We build end-of-line packing machines and sell them through dealers to food and household-goods packers. Their customers still stack cartons by hand, so the dealers ask for a four-axis palletizing robot arm on a fixed pedestal, complete with its gripper.

1. Lift cartons of up to 50 kg, gripper not counted, at 2,000 mm reach.
2. Fill 1,200 × 800 mm pallets on the floor, their long edge 1,000 mm from the swivel axis. Cartons measure 400 × 400 to 600 × 400 mm, with tops 350 to 1,700 mm above the floor, and can be gripped only from above.
3. Stack eight cartons a minute, with a quarter turn and a 400 mm lift at each end.
4. Set each carton down level, within 5 mm of its place.
5. Swing 140° each way from the conveyor, and turn a carton 180° either way.
6. Stay within 1,200 × 1,200 mm at the floor and 1,000 kg without the cabinet. The concrete floor may be drilled. Dealers move the robot with forks of 120 × 50 mm, at 300 to 950 mm centres.
7. Run on 380 V three-phase, 7 kW, and 500 l/min of air at 6 bar. The control cabinet stands apart and is a separate job.
8. If the power fails, neither arm nor carton may fall. ISO 10218-1 applies.
9. Take our existing tools: six M10 on a 125 mm circle, a 40 mm bore and two 6 mm dowels 120° apart on that circle.
10. Let a dealer's fitter change any motor without taking the arms apart.
11. Work in halls with carton dust, at 5 to 40 °C.
12. We plan 150 a year at a factory cost of €16,000 without the cabinet. We are a small machine works: tooling for the whole robot may cost €25,000, and two fitters assemble it.

# The design

**What 50 kg at 2 m asks**

I allow about 20 kg for the gripper and 13 kg for the wrist, so 83 kg hangs at the arm's end. Eight cartons a minute leave 7.5 s each. If the tool keeps to 3 m/s and 6 m/s², a quarter turn at 2 m takes 3.14/3 + 0.5 = 1.55 s and a 400 mm stroke 0.52 s. Two turns, four strokes and 0.8 s for gripping and releasing make 6.0 s.

**Keeping the weight off one joint**

| Choice | Option | At the brief's limits | Result |
|---|---|---|---|
| Arm | Motors at elbow and wrist | The shoulder holds 83 × 9.81 × 2.0 = 1,630 N m before any arm is counted; a fifth motor levels the tool | Rejected |
| Arm | Column with a carriage | At least 1,350 mm of guides, exposed to carton dust, carry that same moment | Rejected |
| Arm | Parallelograms, both arm motors at the shoulder | Shoulder about 1,290 N m, elbow drive about 940 | Chosen |
| Drive rod | Aluminium | The carton lowers the tool about 5.4 mm | Rejected |
| Drive rod | Steel | About 2.7 mm | Chosen |
| Swivel motor | On the axis | Blocks the way for nine cables and the air hose | Rejected |
| Swivel motor | 94 mm beside it | Leaves a 50 mm bore | Chosen |

A crank on the shoulder axis moves the forearm through the drive rod. Two more rods and a rocker keep the wrist level, so levelling needs no motor.

**Reaching the bottom layer**

The upper arm is 960 mm, the forearm 1,050, and the tool axis lies 130 mm ahead of the wrist. With the arm 75° forward and the forearm 14° down, the reach is 927 + 1,019 + 130 = 2,076 mm.

The cups end 433 mm below the wrist pivot. For a carton top at 350 mm the pivot is at 783 mm, where the reach runs from 1,085 to 1,763 mm. Carton centres on the pallet lie between 1,200 and 1,649 mm. The nearest centre needs the forearm 79° down, so I let it go to 85°.

**Four drives**

Available torque is motor × ratio × 0.8, or the reducer's rating if that is less.

| Axis | Needs, N m | Motor and ratio give | Reducer | Rated / peak |
|---|---|---|---|---|
| Swivel | 83 × 2² × 3 rad/s² = 1,000, plus the arms | 11.5 × 121 × 0.8 = 1,110 | 1,176 | 1,110 / 2,800 |
| Shoulder | 1,290 held, 800 to accelerate | 18.6 × 121 × 0.8 = 1,800 | 1,560 | 1,560 / 3,900 |
| Elbow | 940 held, 660 to accelerate | 11.5 × 121 × 0.8 = 1,110 | 1,070 | 1,070 / 2,690 |
| Tool | 2.6 kg m² × 13 rad/s² = 34 | 1.27 × 81 × 0.8 = 82 | 167 | 82 / 245 |

Swivel and elbow each have the same type of 1.8 kW motor, which saves a purchase type. The swivel reaches its ratio with a 37:1 hollow reducer and 22/72-tooth spur gears. Their 0.2 mm backlash moves the tool 0.2/72/37 × 2,000 = 0.15 mm.

Two 1,500 N tension gas springs act 152 mm from the shoulder axis with the arm 80° forward. They take 2 × 1,500 × 0.152 = 456 N m off the holding torque, and so off the motor's heating.

**Arms and linkage**

Both arms are hollow A356 sand castings. A die for a casting over a metre long would use up the tooling budget; sand patterns suit 150 a year. The upper arm ends in a fork with a 50 mm root radius, because each swing twists it both ways. Plain prongs of 19 mm would see an estimated 59 MPa of stress swing at the root, against a 60 MPa fatigue limit. So a pad 15 mm high and 96 mm wide is cast on the outside of each 108 mm prong. It makes the prong 1 + 15 × 96³/(19 × 108³) = 1.55 times as stiff there and leaves 59/1.55 = 38 MPa against 60/1.5 = 40, too thin a margin for an estimate to prove.

At 151° between arm and crank, the rod's lever is 210 × sin 151° = 102 mm, so it pulls about 9.4 kN: 940/0.102 = 9.2 kN from the drive, and the rest from the weight of rod and crank. It is bowed 52 mm to clear the hubs, and bending governs: about 33 MPa at its pocketed section. Rod and crank each give about 0.24 mm.

The crank pin is overhung. Its 30 mm neck, 22 mm from the load, sees 9,400 × 22/2,651 = 78 MPa. Accelerating adds 660/0.102 = 6.5 kN, which raises the rod's stress to about 56 MPa and the pin's to 132. A spherical bearing there accepts the pin's tilt. Elbow and wrist turn on paired taper roller bearings behind lip seals.

**Holding the carton**

Fifty-six 42 N cups hold 2,352 N. With friction of 0.5 they resist (2,352 − 490) × 0.5 = 931 N sideways, against 50 × 6 = 300 N. The array covers 363 × 317 mm, so the smallest carton closes every cup. Four ejectors use 4 × 105 = 420 l/min. Their valve is normally open, so vacuum continues without electricity as long as the air lasts.

**Pedestal and cables**

A frame of 100 mm and 80 mm hollow section carries the swivel at 942 mm. Fork pockets stand outside it at 930 mm centres, 144 × 84 mm inside. Four M20 floor anchors hold the plate: a hard stop may tip with 8,000 N m against 3,400 from the weight, or (8,000 − 3,400)/0.76/2 = 3.0 kN per anchor sideways, and an estimated 5 kN at worst.

Ten lines rise through the swivel. The wrist's lines follow the levelling rods in a sleeve, and hose and gripper cable cross the tool joint in a free loop.

**Materials and processes at 150 a year**

| Pieces | Material | Process and what it asks |
|---|---|---|
| Base, pedestal frame, yoke | Mild steel S235 | Laser-cut or sawn, the yoke's hub turned; frame and yoke welded, then their drive seats milled |
| Covers | Steel DC01 | Laser-cut, folded where needed; 2 mm |
| Upper arm, forearm | Aluminium A356 | Sand cast with draft; bearing seats bored in line |
| Crank, drive rod | Structural steel S355 | Plasma-cut, milled |
| Levelling rods, rocker, horn | Aluminium 6061-T6 | Laser-cut, bored |
| Shafts, pins, gears | Alloy steel 42CrMo4 | Turned; running seats ground, gears hobbed |
| Sleeves, spacers, caps | Steel C45 | Turned |
| Wrist block, gear case, gripper plates | Aluminium 6061-T6 | Milled, the gripper plates after laser cutting |

Motors, reducers, bearings, gas springs, cups, ejectors and valve are bought.

**Building and servicing it**

The fitters build the swivel on the bench, lower it into the pedestal and bolt on the yoke. The rear levelling rod follows, then upper arm and crank with their reducers, forearm, wrist, top levelling rod, springs and gripper. Cables, covers and fork pockets come last.

Shoulder, elbow and wrist motors come out with their input gears, the swivel motor with its pinion. The arm must be propped first, since its brakes are in the motors.

**Check against the brief**

| Need | Verdict |
|---|---|
| 1. 50 kg at 2,000 mm | Met by calculation: 2,076 mm, holding torques within ratings |
| 2. Pallet and cartons | Met for reach: 1,085–1,763 mm at the lowest layer, 563–1,937 at the highest, and still out to 1,719 when lifted 400 mm above that |
| 3. Eight a minute | To be tested; 6.0 s calculated against 7.5 |
| 4. Within 5 mm, level | To be tested; rod and crank contribute about 2.7 mm, to which the give of reducers, bearings and arms must be added |
| 5. Swing and turn | Met: ±160° and ±360° |
| 6. Floor, mass, forks | Met without the air receiver: 1,090 × 965 mm, 860 kg, pockets fit |
| 7. Supply | Air met, 420 l/min; power to be tested, as the motors' ratings total 6.9 kW before losses; the cycle's draw must be calculated first |
| 8. Power failure | Brakes hold 50 × 121 = 6,050 N m at the shoulder and 1,936 at the elbow; to be tested, as is ISO 10218-1. Not met for the carton if the compressor stops too: vacuum lasts only as long as the air |
| 9. Tool face | Met: six M10 on 125 mm, 40 mm bore, two 6 mm dowels 120° apart |
| 10. Motor change | Met, with the arm propped |
| 11. Dust and temperature | To be tested; the arms' bearings are sealed or behind lip seals, but the gas springs' rod ends are open and need boots |
| 12. Volume and cost | Not costed; the shared motor, sand patterns and cut plate serve it, but the €16,000, the €25,000 of tooling and two fitters' hours must be reckoned before release |

These weak spots remain:

- The upper arm's fork root is estimated at 38 MPa of stress swing against a 60 MPa fatigue limit. If it breaks, the arm falls, so its stress must be worked out with the root's notch before release, and the pads thickened if it passes 40 MPa. It is also the first thing to strain-gauge.
- The swivel bearings see an estimated 3,620 of their 3,920 N m. Both arm drives at peak together could tilt them with 3,900 + 2,690 = 6,590 N m, so the controller holds the two drives' torques to 3,300 N m together. The gas springs add 456 and the levelling rods 83 × 9.81 × 0.13 = 106, which makes 3,862. The 58 N m left are too few for an estimate, and the arms' horizontal push at shoulder height isn't counted. The full moment must be calculated, and the torque limit lowered or a larger swivel reducer chosen if it passes 3,920. Full speed in 0.4 s asks 1,290 − 456 + 940 + 800 + 660 = 3,234 of the drives. In a power failure their brakes could reach 6,050 + 1,936 = 7,986 N m, so the cabinet must store enough energy for the drives to stop the arm before the brakes close.
- The forearm's tail passes the fork by only about 3 mm, which the tolerances of sand castings can use up. The fork must get more room there, or a machined root.
- A full-speed crash bends the swivel's stop post, which is then replaced.
- Loss of air drops the carton, and so does a power failure that stops the compressor. A receiver behind a non-return valve must feed the ejectors until the carton is set down or propped. Each minute at 420 l/min takes 420/2 = 210 l of receiver as it falls from 6 to 4 bar, so it needs floor outside the 1,200 mm square, which the buyer must still allow; the minutes to allow, and the grip on a leaky carton at 4 bar, must still be tested.
- The hose loop stands about 95 mm beyond the gripper's lid and needs room beside taller stacks.

The model that follows has no air reserve yet, which holds up its release. Both the limit on the two arm drives and the stop without mains must be agreed with the cabinet's builder before the arm first runs, even empty.

design.py (build123d, millimetres) builds the pieces and their assembly, and ends with product, the parts list, where each made piece names the folder of its shop programs. Its other words: bodies: what moves as one, the first standing still; joins: how the copies of a body hold; joints: a tree, each at 0 in the pose drawn; flexible: thin and springy; loops: pins that close a linkage; couples: gears, screws, belts and cables; cables: drawn only; order: each copy with the way it comes from, and how far; show: about six seconds of the product at work; stands: false if it is held, hung or bolted down; mounted: what a wall, door or bench holds; carries: the load of its use; yearly: how many are made in a year; spec: the ratings, loads, sizes and flows of such a product; drives: what moves each axis; tools: tool points with their payload; unit: two parts of one bought reducer or screw. Part 1 of 5:

FILE: design.py
"""Four-axis carton palletizer, 50 kg at 2 m. The swivel axis is z, the arm points along -y, the shoulder motor lies toward +x."""

import functools
import math
from typing import NamedTuple

from build123d import *


# Skeleton
SHOULDER_Z = 1410
ARM_L, FOREARM_L, TAIL_L = 960, 1050, 210
ARM_LEAN, FOREARM_DROP = 23.5, 31
ANCHOR_L, ANCHOR_ANGLE = 235, 28  # rear parallelogram
HORN_L, HORN_ANGLE = 315, 120  # top parallelogram
WRIST_REACH = 130
STRUT_FOOT, STRUT_UP = (-115, 150), 800
STRUT_X = (116.5, -168.5)

# Base plate and fork pockets
BASE_W, BASE_FRONT, BASE_BACK, BASE_T, BASE_CORNER = 820, -470, 495, 25, 25
FLOOR_ANCHOR_PITCH, FLOOR_ANCHOR_Y = (760, 330), 13  # four M20, set on site
POCKET_X, POCKET_W, POCKET_H, POCKET_L, POCKET_WALL = 385, 160, 100, 160, 8
POCKET_Y = (BASE_FRONT + POCKET_L / 2, BASE_BACK - POCKET_L / 2)
POCKET_FOOT_T, POCKET_TOE, GUSSET_T = 20, 130, 15
POCKET_BOLTS = ((-25, 60), (-25, -60), (-97, 30), (-97, -30))

# Pedestal; its own origin lies PEDESTAL_Y behind the swivel axis
PEDESTAL_W, PEDESTAL_D, PEDESTAL_TOP, PEDESTAL_Y = 690, 610, 945, 25
SKIN_T, SKIN_R = 2, 2
DECK_Z = PEDESTAL_TOP - SKIN_T
FRAME_X, FRAME_FRONT, FRAME_BACK = PEDESTAL_W / 2 - SKIN_T, SKIN_T - PEDESTAL_D / 2, 267
FOOT_T, DECK_T = 20, 25
SEAT_CUT = 1  # what is milled off the welded deck and cheeks under the drives' flanges
POST, POST_WALL, RAIL, RAIL_WALL = 100, 6, 80, 5
POST_X, POST_Y = FRAME_X - POST / 2 - 4, (FRAME_FRONT + POST / 2, 135)
REAR_RAIL_Z, HARNESS_D, SADDLE_FOOT = (105, 500), 50, 15
BUNDLE_D, LINER_W, LINER_SQUEEZE = 32, 20, 0.8  # the ten lines packed tight, and the rubber that grips them in the saddle
SADDLE_PITCH = HARNESS_D + 2 * SADDLE_FOOT
POST_L = DECK_Z - DECK_T - BASE_T - FOOT_T
CROSS_RAIL_L, SIDE_RAIL_L = 2 * POST_X - POST, POST_Y[1] - POST_Y[0] - POST
FOOT_BOLTS = [(x, y) for x in (-295, 295) for y in (-160, -60, 40, 228)]
PANEL_W, PANEL_H, PANEL_Z, PANEL_GAP = 485, 787, 475, 1.5
PANEL_SCREW_X, PANEL_SCREW_Z = 227, (105, 838)
HANDLE_X, HANDLE_Z, HANDLE_W, HANDLE_H = 147, 585, 100, 30
COVER, COVER_Y, COVER_Z, COVER_PITCH, COVER_OPENING = 164, -113, 241, 146, 126
SIDE_PLUG, LID_PLUG, PLUG_D = (211, 725), (145, 183), 36
BACK_FLANGE, BACK_SCREW_Y, BACK_SCREW_Z = 35, 289, (69, 336, 603, 870)
SOCKET_X, SOCKET_Z, SOCKET_CUT, SOCKET_PITCH, AIR_INLET_X = (-110, 50), 260, (82, 35), (103, 32), 170  # size 16B housings
BOARD_W, BOARD_H, BOARD_T, BOARD_R, BOARD_PITCH, BOARD_LIFT = 110, 90, 1.6, 3, (100, 80), 20
TERMINAL_X = (-27, 2, 20, 38)  # supply and the three brakes
SHELF_L, SHELF_H, SHELF_T = SIDE_RAIL_L + 80, 150, 4

# Swivel
FLANGE, FLANGE_T, FLANGE_BORE = 340, 23, 130  # faced on both sides
DECK_SEAT_Z = DECK_Z - SEAT_CUT
FLANGE_Z = DECK_SEAT_Z + FLANGE_T
FLANGE_BOLTS = [(x, y) for x in (-148, 148) for y in (-148, -50, 50, 148)] + [(-55, -148), (55, -148), (-98, 148), (98, 148)]
NECK_D, NECK_Z, NECK_H, NECK_PILOT, NECK_PCD, NECK_SCREWS = 240, 1005, 63, 200, 220, 16
SWIVEL_OUT_D, SWIVEL_OUT_Z, SWIVEL_OUT_PCD, SWIVEL_BORE = 184, 1074, 140, 62
MODULE, PINION_TEETH, WHEEL_TEETH, BACKLASH, SWIVEL_RATIO = 2, 22, 72, 0.2, 37  # the backlash lets the centres close by 0.27; the pilots between them allow 0.17
GEAR_CENTRES = MODULE * (PINION_TEETH + WHEEL_TEETH) / 2
WHEEL_Z, WHEEL_W, WHEEL_H, WHEEL_PCD = 920, 20, 30, 84
PINION_HUB, PINION_W, PINION_CAP_D, PINION_CAP_T = 21, 23, 30, 6  # an end screw and cap clamp the pinion on the shoulder of the motor's shaft
CASE_H, CASE_R, CASE_NOSE, CASE_ROOM, CASE_PCD = 60, 100, (136, 160), 28, 178
NOSE_BOLTS = ((-45, 132), (45, 132))  # they hold the gear case's motor end from above
CABLE_EXIT, CABLE_EXIT_H = 52, 12  # in the gear case's underside, 5 clear of the motor's O-ring groove
STOP_W, STOP_Y, STOP_T, STOP_H, STOP_FOOT = 52, -124, 26, 124, (48, 14)
# The dog's tyre meets the post at 161.5 degrees. The post bears the drive's peak (19 kN); in a crash it bends above its root, at 38 to 58 kN, and is replaced.
# 1,350 J (50 kg at 2 m and 148 degrees a second) take 30 mm of that, and ask 6.1 kN m of the two M16 and two M10 in its foot, which hold 7.2.
STOP_BLADE, STOP_ROOT_H = 16, 42
STOP_ANCHORS = [(x, STOP_Y - STOP_T / 2) for x in (-13, 13)]
DOG_RADIUS, DOG_D, DOG_DROP, DOG_TYRE = 148, 32, 40, (42, 30)
TUBE_FLANGE, TUBE_FLANGE_T, TUBE_PCD, TUBE_PILOT = 96, 6, 82, 64
SWIVEL_OUTLET = (0, -60)  # the grease leaves through carrier, hub and floor

# Yoke; sizes in its side planes run from the shoulder axis
CHEEK_X, CHEEK_T, CHEEK_HALF, CHEEK_TOP = 130, 25, 165, 170
FLOOR_Z, FLOOR_T, FLOOR_HALF = 1095, 20, 175
CHEEK_FACE = CHEEK_X + CHEEK_T
DRIVE_FACE = CHEEK_FACE - SEAT_CUT
CHEEK_DOWN = SHOULDER_Z - FLOOR_Z - FLOOR_T
CHEEK_WINDOW = (-72, -227, 46, 56)
CLIP_AT, CLIP_PITCH = (CHEEK_WINDOW[0], -186), 20
LUG_BUSH, LUG_BUSH_T = (194, 52), 12
SLEEVE_D = 38
SLEEVE_CLAMP, SLEEVE_RISE = (88, -175), 50  # on the far cheek's outer face
WALL_T, WALL_STEPS = 25, ((48, 78), (103, 157), (CHEEK_X, 233))
REAR_WALL_H = 105
PAD_X, PAD_W, PAD_D, PAD_H, PAD_PITCH = 75, 54, 32, 34, 28  # with the rear rod and the buffer bar off, the upper arm is laid on these for shipping, at 102.5 degrees

# Ranges and end stops. Two spurs on the upper arm's hub meet buffers over and under a bar on the rear wall; the crank's shoulders meet two bushes on the arm.
SHOULDER_BACK, SHOULDER_FORWARD, SHOULDER_OVERRUN = 40, 80, 1
FOREARM_UP, FOREARM_DOWN = 30, 85
FOLDED, OPENED, CRANK_OVERRUN = 31, 151, 0.5  # between upper arm and crank
BAR_X, BAR_Z, BAR_BOLTS, STEM_X = (32, 128), (-29, 7), (90, 116), 78  # the drive's peak pulls 47 kN on the inner M12, which is tightened to 60
BUFFER_D, BUFFER_H, BUFFER_STUD = 40, 15, (10, 15)
BUFFER_X = BAR_X[0] + BUFFER_D / 2
BUSH_D, BUSH_L, BUSH_RADIUS, BUSH_ANGLE = 44, 20, 148, 45  # the angle lies between crank and bush as they meet

# Mastering: a gauge pin through each cheek's hole finds the upper arm and the crank, one through the yoke's floor the swivel flange,
# and a gauge bar with two pins lines the tool flange up with the wrist block
GAUGE_RADIUS, GAUGE_ANGLE, GAUGE_D = 191, 47, 22
GAUGE_OFFSET, GAUGE_TIP, SWIVEL_GAUGE, TOOL_GAUGE_ANGLE, TOOL_GAUGE_D = 15, 8, (-100, 100), 180, 6

# Arms; their own z is the robot's x
DRAFT = 1.2
ARM_HALF, ARM_SLOT, ARM_TIP_R, ARM_FORK, FORK_FACE = 72, 53, 52, 700, 70
ARM_WALL, ARM_ROOM_R = 18, 54  # the beam's front and back at the fork, and its hollow at the hub
FORK_HALF, FORK_ROOT_R = 56, 50
FORK_RAKE = 8  # the fork's root falls toward the back, where the forearm's tail swings in
FORK_WEB = 26  # closes the beam at the root of the fork
PRONG_FACE, PRONG_INSET, PRONG_SIDE = 87, 6, ((672, 70), (908, 70), (714, 91))  # a pad thickens each prong outward at the root; seen from the side, it is cut to this wedge
STUD_BOSS_D, STUD_BOSS_TAPER, STUD_FACE, STUD_DEEP = 44, 25, 88, 27
HUB_R, HUB_FACE, HUB_RECESS, HUB_FLOOR, HUB_WALL, HUB_OPENING = 120, 110, 4, 30, 14, 170
SIDE_WINDOWS, SIDE_WINDOW = (262, 442, 622), (96, 56, 16)
FRONT_WINDOWS, FRONT_WINDOW = (234, 366, 498, 630), (60, 50, 6)
FOREARM_HALF, FOREARM_WALL, FOREARM_ROOM, TAIL_FACE, TAIL_BORE = 50, 10, 38, 48, 30
ELBOW_BORE, ELBOW_CAP_D, ELBOW_CAP_PCD, ELBOW_CAP_T = 60, 96, 82, 12
BEARING_BACK, SEAL_W, RING_GRIP = 40, 8, 0.04  # outer rings sit P7 in aluminium

# Linkage; the x of each plate's far face, and its thickness
# With 50 kg at full reach the steel drive rod pulls 9.4 kN and stretches 0.24; the crank gives 0.24, and its pin tilts 11 arcmin of the 30 that the spherical bearing takes.
# Through these two the carton lowers the tool by 2.7 there, and by 0.7 with arm and crank 120 degrees apart.
CRANK_X, CRANK_T, CRANK_HUB_R = -102, 28, 118
CRANK_TIP_R, CRANK_PIN_PCD, CRANK_STEP, CRANK_RELIEF = 44, 52, 150, 8  # beyond the step, the far face is cut back to pass the rear rod's cap and ties
DRIVE_ROD_T, DRIVE_ROD_POCKETS, DRIVE_ROD_POCKET = 40, (198, 373, 548, 723), (165, 34, 3)
DRIVE_SEAT, DRIVE_BEARING_W, DRIVE_EYE_W, DRIVE_RECESS = 47, 30, 21.5, 63  # the tail's bearing NNF 5005 between its two snap rings, which locates the rod
CRANK_SEAT, CRANK_BEARING_W, CRANK_FLOAT = 52, 23, 1  # the crank's bearing BS2-2205 floats so far each way between two circlips
ROD_X, ROD_T = -126, 20
ROCKER_X, ROCKER_T = -150, 20
CAP_D, CAP_T = 36, 5

# Wrist and gripper; heights run from the wrist pivot
BLOCK_HALF, BLOCK_FRONT, BLOCK_BACK, BLOCK_LOW, BLOCK_TOP, WRIST_MOTOR_Z = 72, -205, -57, -55, -13, -38
SIDE_PLATE_T, HORN_T, WRIST_BOSS_R, WRIST_SHAFT_D = 15, 20, 52, 35
WRIST_PILOT, WRIST_PCD, WRIST_OUT_D, WRIST_OUT_Z, WRIST_OUT_PCD = 105, 133, 100, -114, 70
WRIST_SEAL, WRIST_PORT_X, WRIST_INLET = 110, 42, (35, 60)  # O-ring over the reducer's flange; grease outlet in the block, and radius and angle of the inlet in the carrier
HORN_BOLTS, HORN_DOWELS = [(y, z) for y in (-34, -2, 30, 62) for z in (13, 35)], ((-18, 24), (46, 24))  # from the tool axis and the block's underside
TOOL_D, TOOL_Z, TOOL_PCD, TOOL_BORE = 150, -134, 125, 40
TOOL_DOWELS = (0, 120)  # a tool fits one way only
SPACER_D, SPACER_WALL, SPACER_FLANGE_T, SPACER_L = 100, 6, 18, 146
SPACER_NECK, SPACER_SPIGOT, SPACER_BEVEL = 25, 6, 4  # the tube is butt welded to a neck of the flange, clear of the screws; the spigot backs the weld
SPACER_FOOT, SPACER_FOOT_T, SPACER_BOLTS = (210, 120), 10, (92, 45)
EJECTOR_L, EJECTOR_W, EJECTOR_H, EJECTOR_Y, EJECTOR_COVER_T = 224, 120, 34, 25, 8
EJECTOR_Z = TOOL_Z - SPACER_FLANGE_T - SPACER_L - SPACER_FOOT_T - EJECTOR_H
CARTRIDGE_D, CARTRIDGE_L = 19, 100
GRIPPER_W, GRIPPER_D, LID_T, CUP_PLATE_T = 400, 350, 15, 20
GASKET_T, GASKET_GAP = 1, 0.85  # as cut and as squeezed
CUP_PLATE_Z = EJECTOR_Z - LID_T - GASKET_GAP - CUP_PLATE_T
CUP_PITCH, CUP_COLUMNS, CUP_ROWS, CUP_H = 46, 8, 7, 55
CUP_X = [(k - (CUP_COLUMNS - 1) / 2) * CUP_PITCH for k in range(CUP_COLUMNS)]
CUP_Y = [(k - (CUP_ROWS - 1) / 2) * CUP_PITCH for k in range(CUP_ROWS)]
CHANNEL_W, CHANNEL_H = 14, 6
LID_BOLTS = [(x, y) for x in (-186, -92, 0, 92, 186) for y in (-162, 162)] + [(x, y) for x in (-186, 186) for y in (-54, 54)]
SENSOR_AT, SWITCH_AT, VALVE_BOLTS = (188, 100), (CUP_X[2], -110), (-50, -22)
BRANCH_AT, BRANCH_BOLTS, JUNCTION_AT, JUNCTION_BOLTS = (0, 110), ((-10, 10), (10, 10)), (95, 142), ((-15, 0), (15, 0))
FITTING_GRIP = 18  # under the heads of the M4 that hold branch, box and post
G_EIGHTH = 9.73  # G1/8 pipe thread
WRAP_D, WRIST_CLIP_AT = 20, (-20, 28)  # hose and cable in their wrap; its clip on the block's front
P_CLIP_W, P_CLIP_T, P_CLIP_LINER, P_CLIP_REACH, P_CLIP_END = 15, 1, 1.8, 19, 26  # band, rubber, and from the wrap's axis to the screw and the legs' end
P_CLIP_H = WRAP_D / 2 + P_CLIP_LINER + P_CLIP_T
POST_AT, HOSE_POST, HOSE_POST_PITCH, HOSE_Z, HOSE_RISE = (152, 61), (50, 40, 15), 40, 30, 40  # the post's outer face; its clip aims the loop up and forward

# Seals and seats
PORT_SEAT, FACE_GROOVE = (18, 1.5), (4, 2.3)  # counterbore of an O-ring 14 x 2; width and depth of the groove for a cord of 3
SEAT_PLAY = 0.06  # the middle of an H9 seat for a bought h7 pilot
FINE_PLAY = 0.02  # the middle of an H7 seat: through two of them a motor's shaft lies 0.04 off its reducer's axis, which allows 0.05
CARRIER_SCREWS, CARRIER_DOWEL, WRIST_DOWEL = 12, (10, 24), (6, 16)  # a dowel is pressed half into the carrier; the other half stands in a slot of the link
SLOT_RUN = 1  # a dowel that only clocks stands in a slot so much longer than wide
GREASE_BORE = 8.5

# Chamfers on the cut edges that a hand meets: dressed by hand, milled, and milled on a rough plasma-cut or cast wall; small pieces are tumbled
DRESSED_EDGE, MILLED_EDGE, ROUGH_EDGE = 0.3, 0.5, 1

PITCH = {3: 0.5, 4: 0.7, 5: 0.8, 6: 1, 8: 1.25, 10: 1.5, 12: 1.75, 16: 2, 20: 2.5, G_EIGHTH: 0.907}
CLEAR = {3: 3.4, 4: 4.5, 5: 5.5, 6: 6.6, 8: 9, 10: 11, 12: 13.5, 16: 17.5}
HEAD = {3: (5.5, 2.5), 4: (7, 3), 5: (8.5, 4), 6: (10, 5), 8: (13, 6), 10: (16, 8), 12: (18, 10), 16: (24, 14)}  # ISO 4762: head, key
UP, DOWN = (0, 0, 1), (0, 0, -1)
ON_BASE = (Align.CENTER, Align.CENTER, Align.MIN)


class Motor(NamedTuple):
    """An AC servo motor: flange face on z = 0, shaft toward -z, plugs toward -y."""
    frame: float
    pilot: float
    pcd: float
    screw: int
    flange: float
    shaft: float
    shaft_l: float
    collar: tuple  # the shaft's shoulder: diameter, and length from the flange
    end: tuple  # the thread in the shaft's end, DIN 332 D: size and depth
    key: tuple
    stator: float
    body: float
    cap: tuple
    seal: float = 0  # bore of the O-ring under the flange


class Reducer(NamedTuple):
    """A through-bolted cycloidal reducer and its adapter: z = 0 on the cheek's milled seat, the motor toward +z."""
    flange: float
    flange_t: float
    pilot: float
    pcd: float
    screw: int
    carrier: float
    out_pcd: float
    out_z: float
    back_z: float
    adapter: float
    ring_z: float
    step: float
    motor_z: float
    motor: Motor
    outlet: tuple  # radius and angle of the grease's way out through the carrier


LARGE_MOTOR = Motor(180, 114.3, 200, 12, 20, 35, 65, (40, 6), (12, 28), (10, 8, 50), 112, 148, (76, 186), 125)
MIDDLE_MOTOR = Motor(130, 110, 145, 8, 14, 22, 55, (28, 15), (8, 19), (6, 6, 32), 130, 178, (84, 208), 118)
SMALL_MOTOR = Motor(60, 50, 70, 4, 7, 14, 30, (17, 3), (5, 12.5), (5, 5, 16), 66, 66, (60, 90))
SHOULDER = Reducer(280, 22, 240, 260, 12, 204, 160, HUB_FACE - HUB_RECESS - DRIVE_FACE, 40, 290, 70, 222, 120, LARGE_MOTOR, (60, -60))
ELBOW = Reducer(244, 20, 208, 226, 10, 182, 140, -(CRANK_X + 3) - DRIVE_FACE, 34, 254, 50, 172, 85, MIDDLE_MOTOR, (58, 90))
ARM_RATIO, WRIST_RATIO = 121, 81


def polar(length, degrees):
    return length * math.cos(math.radians(degrees)), length * math.sin(math.radians(degrees))


ANCHOR, HORN = polar(ANCHOR_L, ANCHOR_ANGLE), polar(HORN_L, HORN_ANGLE)


def ring(pcd, count, z, start=0):
    return [(*polar(pcd / 2, start + 360 * k / count), z) for k in range(count)]


def swung(points, degrees):
    """Corners (x, y) or (x, y, radius), turned about the origin."""
    return [(*tuple(Vector(x, y).rotate(Axis.Z, degrees))[:2], *rest) for x, y, *rest in points]


def level(points, z):
    return [(x, y, z) for x, y in points]


def corners(width, height, x=0, y=0):
    return [(x + a * width / 2, y + b * height / 2) for a in (-1, 1) for b in (-1, 1)]


class Holes(NamedTuple):
    """Like holes: their mouths, the way out of the metal, diameter and depth. Threads are drawn at the major diameter."""
    at: list
    d: float
    deep: float
    kind: str = "drilled"  # drilled, tapped, reamed, bored (a seat), milled, slotted, or cut by the laser
    out: tuple = UP
    blind: bool = False
    sink: tuple = ()  # counterbore: diameter, depth
    cone: float = 0  # countersink or lead-in: diameter
    pitch: float = 0  # if not coarse

    @property
    def lead(self):
        return self.pitch or PITCH[self.d]

    @property
    def drill_d(self):
        return {"tapped": lambda: round((self.d - self.lead) * 10 + 0.01) / 10, "reamed": lambda: self.d - 0.2}.get(self.kind, lambda: self.d)()

    @property
    def drill_deep(self):
        return self.deep + (3 * self.lead if self.kind == "tapped" else 2 if self.kind == "reamed" else 0) * self.blind

    def places(self, lift=0):
        """Where the screws' heads bear."""
        return [Plane(origin=p, z_dir=self.out).location * Pos(0, 0, lift - (self.sink[1] if self.sink else 0)) for p in self.at]

    def slot(self, width):
        """The outline of a slotted hole, in the plane of its mouth."""
        (x, y, z), = self.at
        with BuildSketch(Plane(origin=(x, y, z), x_dir=(x, y, 0), z_dir=self.out)) as mouth:
            SlotCenterToCenter(SLOT_RUN, width)
        return mouth.sketch

    def cutter(self):
        r, core = self.d / 2, self.drill_d / 2
        mouth = self.sink[0] / 2 if self.sink else r
        side = [(self.cone / 2, 0), (mouth, mouth - self.cone / 2)] if self.cone else [(mouth, 0)]
        if self.sink:
            side += [(mouth, -self.sink[1]), (r, -self.sink[1])]
        side.append((r, -self.deep))
        pointed = self.blind and self.kind in ("drilled", "tapped", "reamed")
        if pointed and core < r:
            side += [(core, -self.deep), (core, -self.drill_deep)]
        tip = -self.drill_deep - core * math.tan(math.radians(20)) * pointed
        return Solid.revolve(Face(Wire.make_polygon([(x, 0, z) for x, z in [(0, 0), *side, (0, tip)]])), 360, Axis.Z)


def drill(*rows):
    """Cuts rows of holes from the part that is being built."""
    for row in rows:
        if row.kind == "slotted":
            extrude(row.slot(row.d), -row.deep, mode=Mode.SUBTRACT)
            extrude(row.slot(row.cone), (row.d - row.cone) / 2, taper=45, mode=Mode.SUBTRACT)
        else:
            with Locations(*[Plane(origin=p, z_dir=row.out).location for p in row.at]):
                add(row.cutter(), mode=Mode.SUBTRACT)


def counterbored(at, screw, deep, out=UP, sunk=0, edge=0):
    wide = {4: 8, 5: 10, 6: 11, 8: 15, 10: 18, 12: 20}[screw]
    return Holes(at, CLEAR[screw], deep, out=out, sink=(wide, sunk or screw + 1), cone=wide + 2 * edge if edge else 0)


def seat(at, d, deep, out=UP, blind=False):
    """A bored seat with its lead-in."""
    return Holes(at, d, deep, "bored", out, blind, cone=d + 1.5)


def dowel_hole(at, size, out=UP):
    return Holes([at], size[0], size[1] / 2 + 1, "reamed", out, True)


def dowel_slot(at, width, deep, out=UP):
    """H7 wide, with a lead-in. It points to the piece's axis, so the dowel clocks the piece and leaves its centring to a pilot or another dowel."""
    return Holes([at], width, deep, "slotted", out, True, cone=width + 2 * MILLED_EDGE)


def carrier_slot(at, size, out=UP):
    """The slot for the dowel that is pressed into a reducer's carrier."""
    return dowel_slot(at, size[0], size[1] / 2 + 1, out)


def grease_way(port, face, middle, rim):
    """From an O-ring on the carrier's face down to the link's middle, and out to a plug in its rim."""
    radius, angle = port
    mouth, outward = [(*polar(rim, angle), middle)], (*polar(1, angle), 0)
    return [Holes([(*polar(radius, angle), face)], GREASE_BORE, abs(face - middle) + 5, out=UP if face > middle else DOWN, blind=True, sink=PORT_SEAT),
            Holes(mouth, GREASE_BORE, rim - radius - 1, out=outward, blind=True), Holes(mouth, G_EIGHTH, 12, "tapped", outward, True)]


class Turned(NamedTuple):
    """A turned section: (diameter, up to z) outside and inside, from start. Outer corners are chamfered by edge; nose is the length of a 20 degree lead-in at the start;
    bevel is the radius, z and size of a corner that is prepared for a weld."""
    start: float
    outside: list
    inside: list = []
    edge: float = 0.5
    nose: float = 0
    bevel: tuple = ()

    def points(self):
        def stairs(steps):
            return [p for (d, to), since in zip(steps, [self.start] + [z for _, z in steps]) for p in ((d / 2, since), (d / 2, to))]
        loop = stairs(self.outside) + stairs(self.inside or [(0, self.outside[-1][1])])[::-1]
        section = []
        for before, here, after in zip(loop[-1:] + loop, loop, loop[1:] + loop[:1]):
            back, on = Vector(before) - Vector(here), Vector(after) - Vector(here)
            size = self.bevel[2] if here == self.bevel[:2] else min(self.edge, back.length * 0.4, on.length * 0.4)
            if self.nose and here == loop[0]:
                section += [(here[0] - self.nose * math.tan(math.radians(20)), here[1]), (here[0], here[1] + self.nose)]
            elif here[0] > 0 and on.cross(back).Z > 0 and size >= 0.2:
                section += [tuple(Vector(here) + way.normalized() * size)[:2] for way in (back, on)]
            else:
                section.append(here)
        return section


def half_section(points):
    with BuildSketch(Plane.XZ) as sketch:
        with BuildLine():
            Polyline(*points, close=True)
        make_face()
    return sketch.sketch


def turned(section, *holes):
    with BuildPart() as piece:
        revolve(half_section(section.points()), Axis.Z)
        drill(*holes)
    return piece.part


def seal_groove(bore):
    """The room of the O-ring under a flange, below z = 0."""
    width, deep = FACE_GROOVE
    return turned(Turned(-deep, [(bore + 2 * width, 0)], [(bore, 0)], 0))


def outline(*points):
    """A face through corners (x, y) or (x, y, radius), anticlockwise."""
    with BuildSketch() as sketch:
        Polygon(*[p[:2] for p in points], align=None)
        for x, y, radius in [p for p in points if len(p) == 3]:
            fillet(sketch.vertices().sort_by_distance((x, y, 0))[0], radius)
    return sketch.sketch


def belt(*wheels, inset=0):
    """A face whose edge runs like a belt round circles (x, y, radius), anticlockwise; a negative radius is a hollow, none a corner."""
    wheels = [(Vector(x, y), r - inset) for x, y, r in wheels]
    spans = []
    for (a, ra), (b, rb) in zip(wheels, wheels[1:] + wheels[:1]):
        way = (b - a).normalized().rotate(Axis.Z, math.degrees(math.asin((ra - rb) / (b - a).length)))
        out = Vector(way.Y, -way.X)
        spans.append((a + out * ra, b + out * rb, way))
    with BuildSketch() as sketch:
        with BuildLine():
            for (start, end, way), (following, _, _) in zip(spans, spans[1:] + spans[:1]):
                Line(start, end)
                if (following - end).length > 1e-6:
                    TangentArc(end, following, tangent=way)
        make_face()
    return sketch.sketch


def window(x, y, width, height, radius):
    return outline(*[(x + a * width / 2, y + b * height / 2, radius) for a, b in ((-1, -1), (1, -1), (1, 1), (-1, 1))])


def plate(face, thickness, windows=(), holes=(), edge=0):
    with BuildPart() as piece:
        extrude(face, thickness, dir=UP)
        for opening in windows:
            extrude(opening, thickness, dir=UP, mode=Mode.SUBTRACT)
        if edge:
            chamfer(piece.faces().filter_by(Plane.XY).edges(), edge)
        drill(*holes)
    return piece.part


def box_tube(width, height, wall, length, holes=(), edge=0):
    """A length of hollow section along z."""
    with BuildPart() as tube:
        with BuildSketch():
            RectangleRounded(width, height, 2 * wall)
            RectangleRounded(width - 2 * wall, height - 2 * wall, wall, mode=Mode.SUBTRACT)
        extrude(amount=length)
        if edge:
            chamfer(tube.faces().filter_by(Plane.XY).edges(), edge)
        drill(*holes)
    return tube.part


def channel(width, legs, length):
    """Sheet bent to a U along z: the back's outside lies on y = 0, the legs point to +y."""
    with BuildPart() as sheet:
        extrude(outline((-width / 2, 0, SKIN_R + SKIN_T), (width / 2, 0, SKIN_R + SKIN_T), (width / 2, legs), (width / 2 - SKIN_T, legs),
                        (width / 2 - SKIN_T, SKIN_T, SKIN_R), (SKIN_T - width / 2, SKIN_T, SKIN_R), (SKIN_T - width / 2, legs), (-width / 2, legs)), length, dir=UP)
    return sheet.part


def cut_edges(sheet):
    """The edges along the outline and the windows of a folded sheet."""
    def across(edge):
        return math.isclose(edge.length, SKIN_T)
    return [edge for face in sheet.faces() if any(map(across, face.edges())) for edge in face.edges() if not across(edge)]


def slab(face, half, edge):
    """A cast body that is drafted both ways from z = 0, with rounded edges."""
    with BuildPart() as body:
        extrude(face, half, dir=UP, taper=DRAFT)
        fillet(body.faces().sort_by(Axis.Z)[-1].edges(), edge)
        mirror(about=Plane.XY)
    return body.part


def tooth_gap(teeth):
    """The gap between two involute teeth of 20 degrees, the first of which lies on +x."""
    pitch = MODULE * teeth / 2
    base, root, tip = pitch * math.cos(math.radians(20)), pitch - 1.25 * MODULE, pitch + MODULE + 0.3

    def half_angle(radius):
        pressure = math.acos(min(base / radius, 1))
        involute = math.tan(math.radians(20)) - math.radians(20) - math.tan(pressure) + pressure
        return math.degrees((math.pi * MODULE - BACKLASH) / 4 / pitch + involute)
    foot, step = max(base, root + 0.3 * MODULE), 360 / teeth
    radii = [foot + (tip - foot) * k / 4 for k in range(5)]
    heel = half_angle(foot) + math.degrees(0.3 * MODULE / root)
    with BuildSketch() as sketch:
        with BuildLine():
            for middle, side in ((0, 1), (step, -1)):
                flank = Spline(*[polar(r, middle + side * half_angle(r)) for r in radii])
                TangentArc(flank @ 0, polar(root, middle + side * heel), tangent=-(flank % 0))
            Line(polar(root, heel), polar(root, step - heel))
            Line(polar(tip, half_angle(tip)), polar(tip, step - half_angle(tip)))
        make_face()
    return sketch.sketch


# ---------------------------------------------------------------- Base and pedestal

POCKET_PLACES = [Location((side * POCKET_X, y, BASE_T), (0, 0, 90 - 90 * side)) for side in (1, -1) for y in POCKET_Y]
BASE_HOLES = [
    Holes([(side * (POCKET_X + x), middle + y, BASE_T) for side in (1, -1) for middle in POCKET_Y for x, y in POCKET_BOLTS], 16, BASE_T, "tapped"),
    Holes([(x, y + PEDESTAL_Y, 0) for x, y in FOOT_BOLTS], CLEAR[16], BASE_T, out=DOWN, cone=36),
    # The plate is shimmed level and anchored. Its weight rights 3,400 N m; a hard stop at full reach tips with up to 8,000, which pulls 3 kN on an anchor, 5 going backward.
    Holes(level(corners(*FLOOR_ANCHOR_PITCH, 0, FLOOR_ANCHOR_Y), BASE_T), 22, BASE_T),
]


def make_base_plate():
    with BuildPart() as base:
        with BuildSketch() as sketch:
            with Locations((0, (BASE_FRONT + BASE_BACK) / 2)):
                Rectangle(BASE_W, BASE_BACK - BASE_FRONT)
            chamfer(sketch.vertices(), BASE_CORNER)
        extrude(amount=BASE_T)
        chamfer(base.faces().filter_by(Plane.XY).edges(), DRESSED_EDGE)
        drill(*BASE_HOLES)
    return base.part


POCKET_FOOT_HOLES = [Holes(level(POCKET_BOLTS, POCKET_FOOT_T), CLEAR[16], POCKET_FOOT_T)]


def make_pocket_foot():
    half, end = POCKET_L / 2, POCKET_W - POCKET_WALL
    return plate(outline((end, -half, 6), (end, half, 6), (-50, half, 10), (-POCKET_TOE, 45, 10), (-POCKET_TOE, -45, 10), (-50, -half, 10)), POCKET_FOOT_T, holes=POCKET_FOOT_HOLES, edge=DRESSED_EDGE)


def make_pocket_tube():
    return box_tube(POCKET_W, POCKET_H, POCKET_WALL, POCKET_L, edge=DRESSED_EDGE)


def make_pocket_gusset():
    return plate(outline((0, 0), (0, 84), (-18, 84), (-110, 10), (-110, 0)), GUSSET_T)


def frame_outline():
    return window(0, (FRAME_FRONT + FRAME_BACK) / 2, 2 * FRAME_X, FRAME_BACK - FRAME_FRONT, 2 * POST_WALL)


FOOT_HOLES = [Holes(level(FOOT_BOLTS, FOOT_T), 16, FOOT_T, "tapped")]


def make_foot_plate():
    return plate(frame_outline(), FOOT_T, [window(0, -50, 400, 280, 40)], FOOT_HOLES)


def make_post():
    return box_tube(POST, POST, POST_WALL, POST_L, POST_HOLES)


POST_HOLES = [Holes([(0, POST / 2, POST_L / 2)], 8, POST_WALL, out=(0, 1, 0))]  # vent for welding
CROSS_RAIL_HOLES = [Holes([(0, -RAIL / 2, CROSS_RAIL_L / 2 + z) for z in (-PANEL_SCREW_X, PANEL_SCREW_X)], 5, RAIL_WALL, "tapped", (0, -1, 0)),
                    Holes([(0, RAIL / 2, (CROSS_RAIL_L + z) / 2) for z in (-SADDLE_PITCH, SADDLE_PITCH)], 5, RAIL_WALL, "tapped", (0, 1, 0))]
SIDE_RAIL_HOLES = [Holes([(0, RAIL / 2, SIDE_RAIL_L / 2)], 8, RAIL_WALL, out=(0, 1, 0))]


def make_cross_rail():
    return box_tube(RAIL, RAIL, RAIL_WALL, CROSS_RAIL_L, CROSS_RAIL_HOLES)


def make_side_rail():
    return box_tube(RAIL, RAIL, RAIL_WALL, SIDE_RAIL_L, SIDE_RAIL_HOLES)


def case_outline(grow=0):
    """The gear case seen from above, about the swivel axis."""
    half, end = CASE_NOSE[0] / 2, CASE_NOSE[1]
    return belt((0, 0, CASE_R), (half + 20, 92, -20), (half - 12, end - 12, 12), (12 - half, end - 12, 12), (-half - 20, 92, -20), inset=-grow)


DECK_HOLES = [Holes([(x, y - PEDESTAL_Y, DECK_T - SEAT_CUT) for x, y in FLANGE_BOLTS], 12, DECK_T - SEAT_CUT, "tapped"), Holes([(*LID_PLUG, DECK_T)], PLUG_D + 10, DECK_T, "cut"),
              Holes(level(corners(420, 280, 0, -PEDESTAL_Y), DECK_T), 6.8, DECK_T)]  # the last four hold it for milling


def deck_seat():
    return window(0, -PEDESTAL_Y, FLANGE + 6, FLANGE + 6, 5)


def make_deck_plate():
    with BuildPart() as deck:
        add(plate(frame_outline(), DECK_T, [Pos(0, -PEDESTAL_Y) * case_outline(3), window(0, STOP_ANCHORS[0][1] - PEDESTAL_Y, 58, 28, 12)]))
        extrude(Pos(0, 0, DECK_T) * deck_seat(), SEAT_CUT, dir=DOWN, mode=Mode.SUBTRACT)
        drill(*DECK_HOLES)
    return deck.part


def make_clamp_liner():
    """Slit, so that it opens round the laid cables; the saddle draws it tight on them."""
    r = HARNESS_D / 2
    with BuildSketch() as section:
        add(outline((-r, -LINER_SQUEEZE), (r, -LINER_SQUEEZE), (r, 2 * r, r - 0.1), (-r, 2 * r, r - 0.1)))
        with Locations((0, r)):
            Circle(BUNDLE_D / 2, mode=Mode.SUBTRACT)
        with Locations((0, 0)):
            Rectangle(2, 2 * r, mode=Mode.SUBTRACT)
    return plate(section.sketch, LINER_W)


SKIN_H = DECK_Z - BASE_T
SKIN_HOLES = [  # in the skin's own frame: y from its front, z from the base plate's top
    Holes([(side * PEDESTAL_W / 2, PEDESTAL_D / 2 + BACK_SCREW_Y, z - BASE_T) for z in BACK_SCREW_Z], CLEAR[5] + 0.5, SKIN_T, "cut", (side, 0, 0)) for side in (1, -1)
] + [
    Holes([(PEDESTAL_W / 2, y, z) for y, z in corners(COVER_PITCH, COVER_PITCH, PEDESTAL_D / 2 + COVER_Y, COVER_Z - BASE_T)], 5.4, SKIN_T, "cut", (1, 0, 0)),
    Holes([(PEDESTAL_W / 2, PEDESTAL_D / 2 + SIDE_PLUG[0], SIDE_PLUG[1] - BASE_T)], PLUG_D, SKIN_T, "cut", (1, 0, 0)),
]


def make_skin():
    with BuildPart() as skin:
        add(channel(PEDESTAL_W, PEDESTAL_D, SKIN_H))
        extrude(Plane.XZ * window(0, PANEL_Z - BASE_T, PANEL_W + 2 * PANEL_GAP, PANEL_H + 2 * PANEL_GAP, 2 + PANEL_GAP), -SKIN_T, mode=Mode.SUBTRACT)
        extrude(Plane.YZ.offset(PEDESTAL_W / 2) * window(PEDESTAL_D / 2 + COVER_Y, COVER_Z - BASE_T, COVER_OPENING, COVER_OPENING, 6), -SKIN_T, mode=Mode.SUBTRACT)
        chamfer(cut_edges(skin), DRESSED_EDGE)
        drill(*SKIN_HOLES)
    return skin.part


LID_HOLES = [Holes([(*LID_PLUG, SKIN_T)], PLUG_D, SKIN_T, "cut")]


def make_lid():
    return plate(window(0, 0, PEDESTAL_W, PEDESTAL_D, SKIN_R + SKIN_T), SKIN_T, [window(0, -PEDESTAL_Y, FLANGE + 3, FLANGE + 3, 7)], LID_HOLES, DRESSED_EDGE)


PANEL_HOLES = [Holes([(x, z - PANEL_Z, SKIN_T) for x in (-PANEL_SCREW_X, PANEL_SCREW_X) for z in PANEL_SCREW_Z], CLEAR[5] + 0.5, SKIN_T, "cut")]


def make_access_panel():
    return plate(window(0, 0, PANEL_W, PANEL_H, 2), SKIN_T, [window(x, HANDLE_Z - PANEL_Z, HANDLE_W + 0.2, HANDLE_H + 0.2, 2) for x in (-HANDLE_X, HANDLE_X)], PANEL_HOLES, DRESSED_EDGE)


COVER_HOLES = [Holes(level(corners(COVER_PITCH, COVER_PITCH), SKIN_T), CLEAR[4], SKIN_T, "cut")]


def make_service_cover():
    return plate(window(0, 0, COVER, COVER, 4), SKIN_T, holes=COVER_HOLES)


BACK_W, BACK_H = PEDESTAL_W - 2 * SKIN_T, SKIN_H - 2
BACK_HOLES = [  # in the panel's own frame, which is turned half round and starts 1 above the base plate
    Holes([(side * BACK_W / 2, PEDESTAL_D / 2 - BACK_SCREW_Y, z - BASE_T - 1) for z in BACK_SCREW_Z], 6.4, SKIN_T, "cut", (side, 0, 0)) for side in (1, -1)
] + [
    Holes([(x, 0, z) for middle in SOCKET_X for x, z in corners(*SOCKET_PITCH, middle, SOCKET_Z)], 5.4, SKIN_T, "cut", (0, -1, 0)),
    Holes([(AIR_INLET_X, 0, SOCKET_Z)], 20.5, SKIN_T, "cut", (0, -1, 0)),
]


def make_back_panel():
    with BuildPart() as panel:
        add(channel(BACK_W, BACK_FLANGE, BACK_H))
        for x in SOCKET_X:
            extrude(Plane.XZ * window(x, SOCKET_Z, *SOCKET_CUT, 2), -SKIN_T, mode=Mode.SUBTRACT)
        chamfer(cut_edges(panel), DRESSED_EDGE)
        drill(*BACK_HOLES)
    return panel.part


SHELF_Y = sum(POST_Y) / 2
SHELF_HOLES = [Holes(level(corners(*BOARD_PITCH, COVER_Y - SHELF_Y), SHELF_T), 3, SHELF_T, "tapped")]
BOARD_HOLES = [Holes(level(corners(*BOARD_PITCH), BOARD_T), 3.2, BOARD_T)]


def make_board_shelf():
    return plate(window(0, 0, SHELF_L, SHELF_H, 5), SHELF_T, holes=SHELF_HOLES)


def make_brake_board():
    return plate(window(0, 0, BOARD_W, BOARD_H, BOARD_R), BOARD_T, holes=BOARD_HOLES)


# ---------------------------------------------------------------- Swivel

CASE_BOLTS = [polar(CASE_PCD / 2, angle) for angle in (20, 160, 205, 250, 290, 335)]
CASE_DOWELS = [polar(CASE_PCD / 2, angle) for angle in (0, 180)]  # pressed into the flange; the gear case takes the first in a hole, the second in a slot
STOP_BOLTS = [(x, STOP_Y - STOP_FOOT[0] + 12) for x in (-15, 15)]
FLANGE_HOLES = [
    seat([(0, 0, FLANGE_T)], FLANGE_BORE, FLANGE_T),
    Holes(level(FLANGE_BOLTS, FLANGE_T), CLEAR[12], FLANGE_T),
    Holes(ring(NECK_PCD, NECK_SCREWS, FLANGE_T, 180 / NECK_SCREWS), 10, FLANGE_T, "tapped"),
    Holes(level(STOP_BOLTS, FLANGE_T), 10, FLANGE_T, "tapped"),
    Holes(level(CASE_BOLTS, FLANGE_T), 8, FLANGE_T, "tapped"),
    Holes(level(CASE_DOWELS, FLANGE_T), 8, FLANGE_T, "reamed"),
    Holes([(*SWIVEL_GAUGE, FLANGE_T)], GAUGE_TIP, FLANGE_T, "reamed"),
    counterbored(level(NOSE_BOLTS, FLANGE_T), 8, FLANGE_T),
    Holes([(0, GEAR_CENTRES, 0)], PINION_CAP_D + 4, 15, "milled", DOWN, True),  # room for the pinion's cap and screw
    Holes(level(STOP_ANCHORS, 0), CLEAR[16], FLANGE_T, out=DOWN),
]


def make_swivel_flange():
    return plate(window(0, 0, FLANGE, FLANGE, 6), FLANGE_T, holes=FLANGE_HOLES, edge=MILLED_EDGE)


RING_H = NECK_Z - FLANGE_Z
RING = Turned(-6, [(FLANGE_BORE - 0.1, 0), (NECK_D, RING_H)], [(110, 12), (NECK_PILOT + SEAT_PLAY, RING_H)], 1)
RING_HOLES = [Holes(ring(NECK_PCD, NECK_SCREWS, RING_H, 180 / NECK_SCREWS), CLEAR[10], RING_H)]


def make_swivel_ring():
    return turned(RING, *RING_HOLES)


CASE_POCKET = ((0, 0, 78), (0, GEAR_CENTRES, 30))
CASE_DOWEL_SEAT = (8, 14)
CASE_HOLES = [
    seat([(0, 0, CASE_H - CASE_ROOM)], 80, SEAL_W, blind=True),
    Holes([(0, 0, CASE_H - CASE_ROOM - SEAL_W)], SWIVEL_BORE, CASE_H - CASE_ROOM - SEAL_W - CABLE_EXIT_H, "milled", blind=True),
    Holes([(0, GEAR_CENTRES, CASE_H - CASE_ROOM)], 54, CASE_H - CASE_ROOM, "milled"),
    Holes(level(CASE_DOWELS[:1], CASE_H), *CASE_DOWEL_SEAT, "reamed", blind=True),
    dowel_slot((*CASE_DOWELS[1], CASE_H), *CASE_DOWEL_SEAT),
    Holes(level(NOSE_BOLTS, CASE_H), 8, 20, "tapped", blind=True),
    Holes(level(CASE_BOLTS, 0), CLEAR[8], CASE_H, out=DOWN),
    Holes([(0, 0, 0)], CABLE_EXIT, CABLE_EXIT_H, "milled", DOWN, cone=CABLE_EXIT + 2),
    seat([(0, GEAR_CENTRES, 0)], MIDDLE_MOTOR.pilot + SEAT_PLAY, 6, DOWN, True),
    Holes([(x, y + GEAR_CENTRES, z) for x, y, z in ring(MIDDLE_MOTOR.pcd, 4, 0, 45)], MIDDLE_MOTOR.screw, 18, "tapped", DOWN, True),
    Holes([(0, -62, 0)], G_EIGHTH, 10, "tapped", DOWN),  # grease inlet
    Holes([(0, -62, 0)], GREASE_BORE, CASE_H - CASE_ROOM, out=DOWN),
]


def make_gear_case():
    with BuildPart() as case:
        extrude(case_outline(), CASE_H, dir=UP)
        with BuildSketch(Plane.XY.offset(CASE_H)):
            for x, y, radius in CASE_POCKET:
                with Locations((x, y)):
                    Circle(radius)
        extrude(amount=-CASE_ROOM, mode=Mode.SUBTRACT)
        add(Location((0, GEAR_CENTRES, 0), (180, 0, 0)) * seal_groove(MIDDLE_MOTOR.seal), mode=Mode.SUBTRACT)
        drill(*CASE_HOLES)
    return case.part


WHEEL_PILOT, WHEEL_TOP = 69.97, WHEEL_H + 3
WHEEL = Turned(0, [(MODULE * (WHEEL_TEETH + 2), WHEEL_W), (100, WHEEL_H), (WHEEL_PILOT, WHEEL_TOP)], [(SWIVEL_BORE, WHEEL_TOP)])
WHEEL_HOLES = [counterbored(ring(WHEEL_PCD, 6, 0), 6, WHEEL_H, DOWN)]
PINION_HUB_D = 38
PINION = Turned(0, [(PINION_HUB_D, PINION_HUB), (MODULE * (PINION_TEETH + 2), PINION_HUB + PINION_W)], [(MIDDLE_MOTOR.shaft, PINION_HUB + PINION_W)])
PINION_KEYWAY = (MIDDLE_MOTOR.key[0], MIDDLE_MOTOR.shaft / 2 + 2.8)  # DIN 6885
PINION_Z = DECK_SEAT_Z - CASE_H + MIDDLE_MOTOR.collar[1]
PINION_CAP = Turned(0, [(PINION_CAP_D, PINION_CAP_T)], [(8.5, PINION_CAP_T)])


def toothed(section, teeth, since, width):
    with BuildPart() as gear:
        revolve(half_section(section.points()), Axis.Z)
        gap = extrude(Pos(0, 0, since) * tooth_gap(teeth), width, dir=UP, mode=Mode.PRIVATE)
        with PolarLocations(0, teeth):
            add(gap, mode=Mode.SUBTRACT)
    return gear.part


def make_swivel_wheel():
    with BuildPart() as wheel:
        add(toothed(WHEEL, WHEEL_TEETH, 0, WHEEL_W))
        drill(*WHEEL_HOLES)
    return wheel.part


def make_swivel_pinion():
    with BuildPart() as pinion:
        add(toothed(PINION, PINION_TEETH, PINION_HUB, PINION_W))
        Box(PINION_KEYWAY[1], PINION_KEYWAY[0], PINION_HUB + PINION_W, align=(Align.MIN, Align.CENTER, Align.MIN), mode=Mode.SUBTRACT)
    return pinion.part


def make_pinion_cap():
    return turned(PINION_CAP)


YOKE_HUB_Z = SWIVEL_OUT_Z - 4
TUBE_TOP = FLOOR_Z + FLOOR_T + TUBE_FLANGE_T

CABLE_TUBE = Turned(898, [(60, YOKE_HUB_Z + 6), (TUBE_PILOT - 0.03, FLOOR_Z + FLOOR_T), (TUBE_FLANGE, TUBE_TOP)], [(50, TUBE_TOP)], 1.5, 6)  # hard and ground under the lip, to DIN 3760
CABLE_TUBE_HOLES = [Holes(ring(TUBE_PCD, 4, TUBE_TOP, 45), CLEAR[5], TUBE_FLANGE_T)]


def make_cable_tube():
    return turned(CABLE_TUBE, *CABLE_TUBE_HOLES)


STOP_HOLES = [Holes([(STOP_Y - y, STOP_FOOT[1], x + STOP_W / 2) for x, y in STOP_BOLTS], CLEAR[10], STOP_FOOT[1], out=(0, 1, 0)),
              Holes([(STOP_Y - y, 0, x + STOP_W / 2) for x, y in STOP_ANCHORS], 16, 31, "tapped", (0, -1, 0), True)]


def make_swivel_stop():
    back = STOP_T - STOP_BLADE
    return plate(outline((0, 0), (STOP_FOOT[0], 0), STOP_FOOT, (STOP_T, STOP_FOOT[1]), (STOP_T, STOP_H), (back, STOP_H), (back, STOP_ROOT_H), (0, STOP_ROOT_H)), STOP_W, holes=STOP_HOLES)


def make_swivel_dog():
    with BuildPart() as dog:
        Cylinder(DOG_D / 2, DOG_DROP + FLOOR_T - 1, align=ON_BASE)
    return dog.part


# ---------------------------------------------------------------- Yoke

YOKE_HUB_H, YOKE_HUB_RECESS = FLOOR_Z - YOKE_HUB_Z, SWIVEL_OUT_Z - YOKE_HUB_Z
YOKE_HUB = Turned(0, [(196, YOKE_HUB_H)], [(TUBE_PILOT - 2, YOKE_HUB_H)], 0.8)
YOKE_HUB_HOLES = [seat([(0, 0, 0)], SWIVEL_OUT_D + SEAT_PLAY, YOKE_HUB_RECESS, DOWN, True), seat([(0, 0, YOKE_HUB_RECESS)], TUBE_PILOT, FLOOR_Z - SWIVEL_OUT_Z, DOWN),
                  carrier_slot((SWIVEL_OUT_PCD / 2, 0, YOKE_HUB_RECESS), CARRIER_DOWEL, DOWN),
                  Holes(ring(SWIVEL_OUT_PCD, 8, YOKE_HUB_H, 22.5), CLEAR[12], FLOOR_Z - SWIVEL_OUT_Z), Holes([(*SWIVEL_OUTLET, YOKE_HUB_H)], GREASE_BORE, FLOOR_Z - SWIVEL_OUT_Z)]
FLOOR_HOLES = [Holes(ring(SWIVEL_OUT_PCD, 8, FLOOR_T, 22.5), CLEAR[12], FLOOR_T), Holes([(0, DOG_RADIUS, FLOOR_T)], DOG_D + 0.4, FLOOR_T, "cut"),
               Holes([(0, 0, FLOOR_T)], TUBE_PILOT + 2, FLOOR_T, "cut"), Holes(ring(TUBE_PCD, 4, FLOOR_T, 45), 5, 12, "tapped", blind=True),
               Holes([(*SWIVEL_GAUGE, FLOOR_T)], GAUGE_TIP, FLOOR_T, "reamed"), Holes([(*SWIVEL_OUTLET, FLOOR_T)], G_EIGHTH, FLOOR_T, "tapped")]


def make_yoke_hub():
    return turned(YOKE_HUB, *YOKE_HUB_HOLES)


def make_yoke_floor():
    return plate(window(0, 0, 2 * (CHEEK_X + CHEEK_T), 2 * FLOOR_HALF, 3), FLOOR_T, holes=FLOOR_HOLES, edge=DRESSED_EDGE)


def cheek_holes(reducer, out):
    z = CHEEK_T * (out == UP)
    seat_z, left = z - SEAT_CUT * out[2], CHEEK_T - SEAT_CUT
    return [seat([(0, 0, seat_z)], reducer.pilot + SEAT_PLAY, left, out), Holes([(0, 0, z)], reducer.flange + 2, SEAT_CUT, "milled", out, True),
            Holes(ring(reducer.pcd, 12, seat_z, 15), reducer.screw, left, "tapped", out),
            Holes([(*STRUT_FOOT, z)], 16, CHEEK_T, "reamed", out), Holes([(*polar(GAUGE_RADIUS, GAUGE_ANGLE), z)], GAUGE_D, CHEEK_T, "reamed", out),
            Holes([(CLIP_AT[0] + way * CLIP_PITCH / 2, CLIP_AT[1], z) for way in (-1, 1)], 5, 12, "tapped", out, True)]


NEAR_CHEEK_HOLES = cheek_holes(SHOULDER, UP)
SLEEVE_BOLTS = [(x + SLEEVE_CLAMP[0], y + SLEEVE_CLAMP[1], z) for x, y, z in ring(SLEEVE_D + 2 * SADDLE_FOOT, 2, 0, SLEEVE_RISE - 90)]
FAR_CHEEK_HOLES = cheek_holes(ELBOW, DOWN) + [Holes([(*ANCHOR, 0)], 20, CHEEK_T, "reamed", DOWN), Holes([(*LUG_BUSH, 0)], 10, CHEEK_T, "tapped", DOWN),
                                              Holes(SLEEVE_BOLTS, 5, 12, "tapped", DOWN, True)]


def make_near_cheek():
    side = outline((-CHEEK_HALF, -CHEEK_DOWN), (CHEEK_HALF, -CHEEK_DOWN), (CHEEK_HALF, CHEEK_TOP, 18), (-CHEEK_HALF, CHEEK_TOP, 18))
    return plate(side, CHEEK_T, [window(*CHEEK_WINDOW, 6)], NEAR_CHEEK_HOLES, DRESSED_EDGE)


def make_far_cheek():
    side = outline((-CHEEK_HALF, -CHEEK_DOWN), (CHEEK_HALF, -CHEEK_DOWN), (CHEEK_HALF, -110, 20), (235, -30, 70), (235, 136, 24), (CHEEK_HALF, 140, 6),
                   (CHEEK_HALF, CHEEK_TOP, 18), (-CHEEK_HALF, CHEEK_TOP, 18))
    return plate(side, CHEEK_T, [window(*CHEEK_WINDOW, 6)], FAR_CHEEK_HOLES, DRESSED_EDGE)


WALL_HOLES = [Holes([(side * PAD_X + x, WALL_STEPS[1][1], WALL_T / 2) for side in (-1, 1) for x in (-PAD_PITCH / 2, PAD_PITCH / 2)], 6, 14, "tapped", (0, 1, 0), True)]


def make_front_wall():
    (notch, low), (step, middle), (edge, high) = WALL_STEPS
    half = [(edge, 0), (edge, high), (step, high), (step, middle), (notch, middle), (notch, low, 4)]
    return plate(outline(*half, *[(-x, *rest) for x, *rest in reversed(half)]), WALL_T, holes=WALL_HOLES, edge=DRESSED_EDGE)


STEM_H, BAR_H = CHEEK_DOWN + BAR_Z[0], BAR_Z[1] - BAR_Z[0]
REAR_WALL_HOLES = [Holes([(x, STEM_H, WALL_T / 2) for x in BAR_BOLTS], 12, 28, "tapped", (0, 1, 0), True)]
BAR_HOLES = [Holes([(x, 0, BAR_H) for x in BAR_BOLTS], CLEAR[12], BAR_H), Holes([(BUFFER_X, 0, BAR_H)], BUFFER_STUD[0], BAR_H, "tapped")]


def make_rear_wall():
    side = outline((-CHEEK_X, 0), (CHEEK_X, 0), (CHEEK_X, STEM_H), (STEM_X, STEM_H), (STEM_X, REAR_WALL_H, 8), (-CHEEK_X, REAR_WALL_H))
    return plate(side, WALL_T, holes=REAR_WALL_HOLES, edge=DRESSED_EDGE)


def bar_outline():
    return window(sum(BAR_X) / 2, 0, BAR_X[1] - BAR_X[0], BUFFER_D, 3)


def make_buffer_bar():
    return plate(bar_outline(), BAR_H, holes=BAR_HOLES)


PAD_HOLES = [Holes([(x, (PAD_D - WALL_T) / 2, PAD_H) for x in (-PAD_PITCH / 2, PAD_PITCH / 2)], CLEAR[6], PAD_H, sink=(13, 17))]


def make_stop_pad():
    return plate(window(0, 0, PAD_W, PAD_D, 4), PAD_H, holes=PAD_HOLES)


LUG_BUSH_SECTION = Turned(0, [(38, LUG_BUSH_T)], [(10.5, LUG_BUSH_T)], 1)


def make_lug_bush():
    return turned(LUG_BUSH_SECTION)


def adapter_section(unit):
    return Turned(3, [(unit.adapter, unit.ring_z), (unit.step, unit.motor_z)], [(unit.flange + 1, unit.flange_t), (unit.pilot + FINE_PLAY, unit.back_z + 2), (unit.motor.pilot + FINE_PLAY, unit.motor_z)], 1)


def adapter_holes(unit):
    ports = ring(unit.motor.frame + 22, 2, unit.motor_z, 90)  # air vent above, grease inlet below
    return [Holes(ring(unit.pcd, 12, unit.ring_z, 15), CLEAR[unit.screw], unit.ring_z - unit.flange_t),
            Holes(ring(unit.motor.pcd, 4, unit.motor_z, 45), unit.motor.screw, 2 * unit.motor.screw + 2, "tapped", blind=True),
            Holes(ports, GREASE_BORE, unit.motor_z - unit.back_z - 2), Holes(ports, G_EIGHTH, 10, "tapped"),
            Holes(ring(unit.pcd, 2, unit.ring_z, 60) + ring(unit.pcd, 2, unit.ring_z, 120), 8, 16, "tapped", blind=True)]  # for a puller


def adapter(unit):
    with BuildPart() as piece:
        revolve(half_section(adapter_section(unit).points()), Axis.Z)
        add(Pos(0, 0, unit.motor_z) * seal_groove(unit.motor.seal), mode=Mode.SUBTRACT)
        drill(*adapter_holes(unit))
    return piece.part


def make_shoulder_adapter():
    return adapter(SHOULDER)


def make_elbow_adapter():
    return adapter(ELBOW)


# ---------------------------------------------------------------- Upper arm and forearm: sand castings, parted on z = 0

ARM_OUTLINE = ((0, 0, HUB_R - 5), (165, -145, -80), (ARM_L, 0, ARM_TIP_R), (165, 145, -80))
ARM_RECESS, ARM_BORE = seat([(0, 0, HUB_FACE)], SHOULDER.carrier + SEAT_PLAY, HUB_RECESS, blind=True), seat([(ARM_L, 0, FORK_FACE)], ELBOW_BORE, 2 * FORK_FACE)
SPOT_FACE_D = 2 * ARM_TIP_R + 8
ARM_SPOT_FACES = [Holes([(ARM_L, 0, out[2] * ARM_HALF)], SPOT_FACE_D, ARM_HALF - FORK_FACE, "milled", out, True, cone=SPOT_FACE_D + 2 * MILLED_EDGE) for out in (UP, DOWN)]
SPUR_LOW, SPUR_HIGH = BAR_Z[0] - BUFFER_H, BAR_Z[1] + BUFFER_H
SPURS = (  # as each lies in the yoke when it meets its buffer; they keep inside the crank pin's path
    swung([(168, SPUR_LOW, 7), (95, SPUR_LOW, 7), (60, -92, 7), (146, -88, 7)], -90 - SHOULDER_FORWARD - SHOULDER_OVERRUN),
    swung([(100, SPUR_HIGH, 7), (172, SPUR_HIGH, 7), (146, 92, 7), (100, 92, 7)], -90 + SHOULDER_BACK + SHOULDER_OVERRUN),
)
BUSH_AT = [polar(BUSH_RADIUS, angle) for angle in (BUSH_ANGLE - FOLDED + CRANK_OVERRUN, -BUSH_ANGLE - OPENED - CRANK_OVERRUN)]
ARM_CLAMP_HOLES = Holes(level([BUSH_AT[1], polar(BUSH_RADIUS, -26)], ARM_HALF), 6.8, 2 * ARM_HALF)  # through the spurs; they hold the casting for machining
ARM_OUTLET = grease_way(SHOULDER.outlet, HUB_FACE - HUB_RECESS, HUB_FACE - HUB_RECESS - HUB_FLOOR / 2, HUB_R - 0.5)
ARM_DOWEL = carrier_slot((SHOULDER.out_pcd / 2, 0, HUB_FACE - HUB_RECESS), CARRIER_DOWEL)
ARM_THREADS = [
    Holes(ring(SHOULDER.out_pcd, CARRIER_SCREWS, HUB_FACE - HUB_RECESS, 180 / CARRIER_SCREWS), SHOULDER.screw, HUB_FLOOR, "tapped"),
    Holes([(*polar(GAUGE_RADIUS, -GAUGE_OFFSET), ARM_HALF)], GAUGE_TIP, 10, "reamed", blind=True),
    *[Holes([(*at, -ARM_HALF)], 16, deep, "tapped", DOWN, blind) for at, deep, blind in zip(BUSH_AT, (22, 24), (False, True))],
    Holes([(x + ARM_L, y, z) for x, y, z in ring(ELBOW_CAP_PCD, 6, FORK_FACE)], 5, 11.5, "tapped", blind=True),
    *[Holes([(STRUT_UP, 0, out[2] * STUD_FACE)], 20, STUD_FACE - ARM_SLOT, "tapped", out, pitch=1.5) for out in (UP, DOWN)],
]
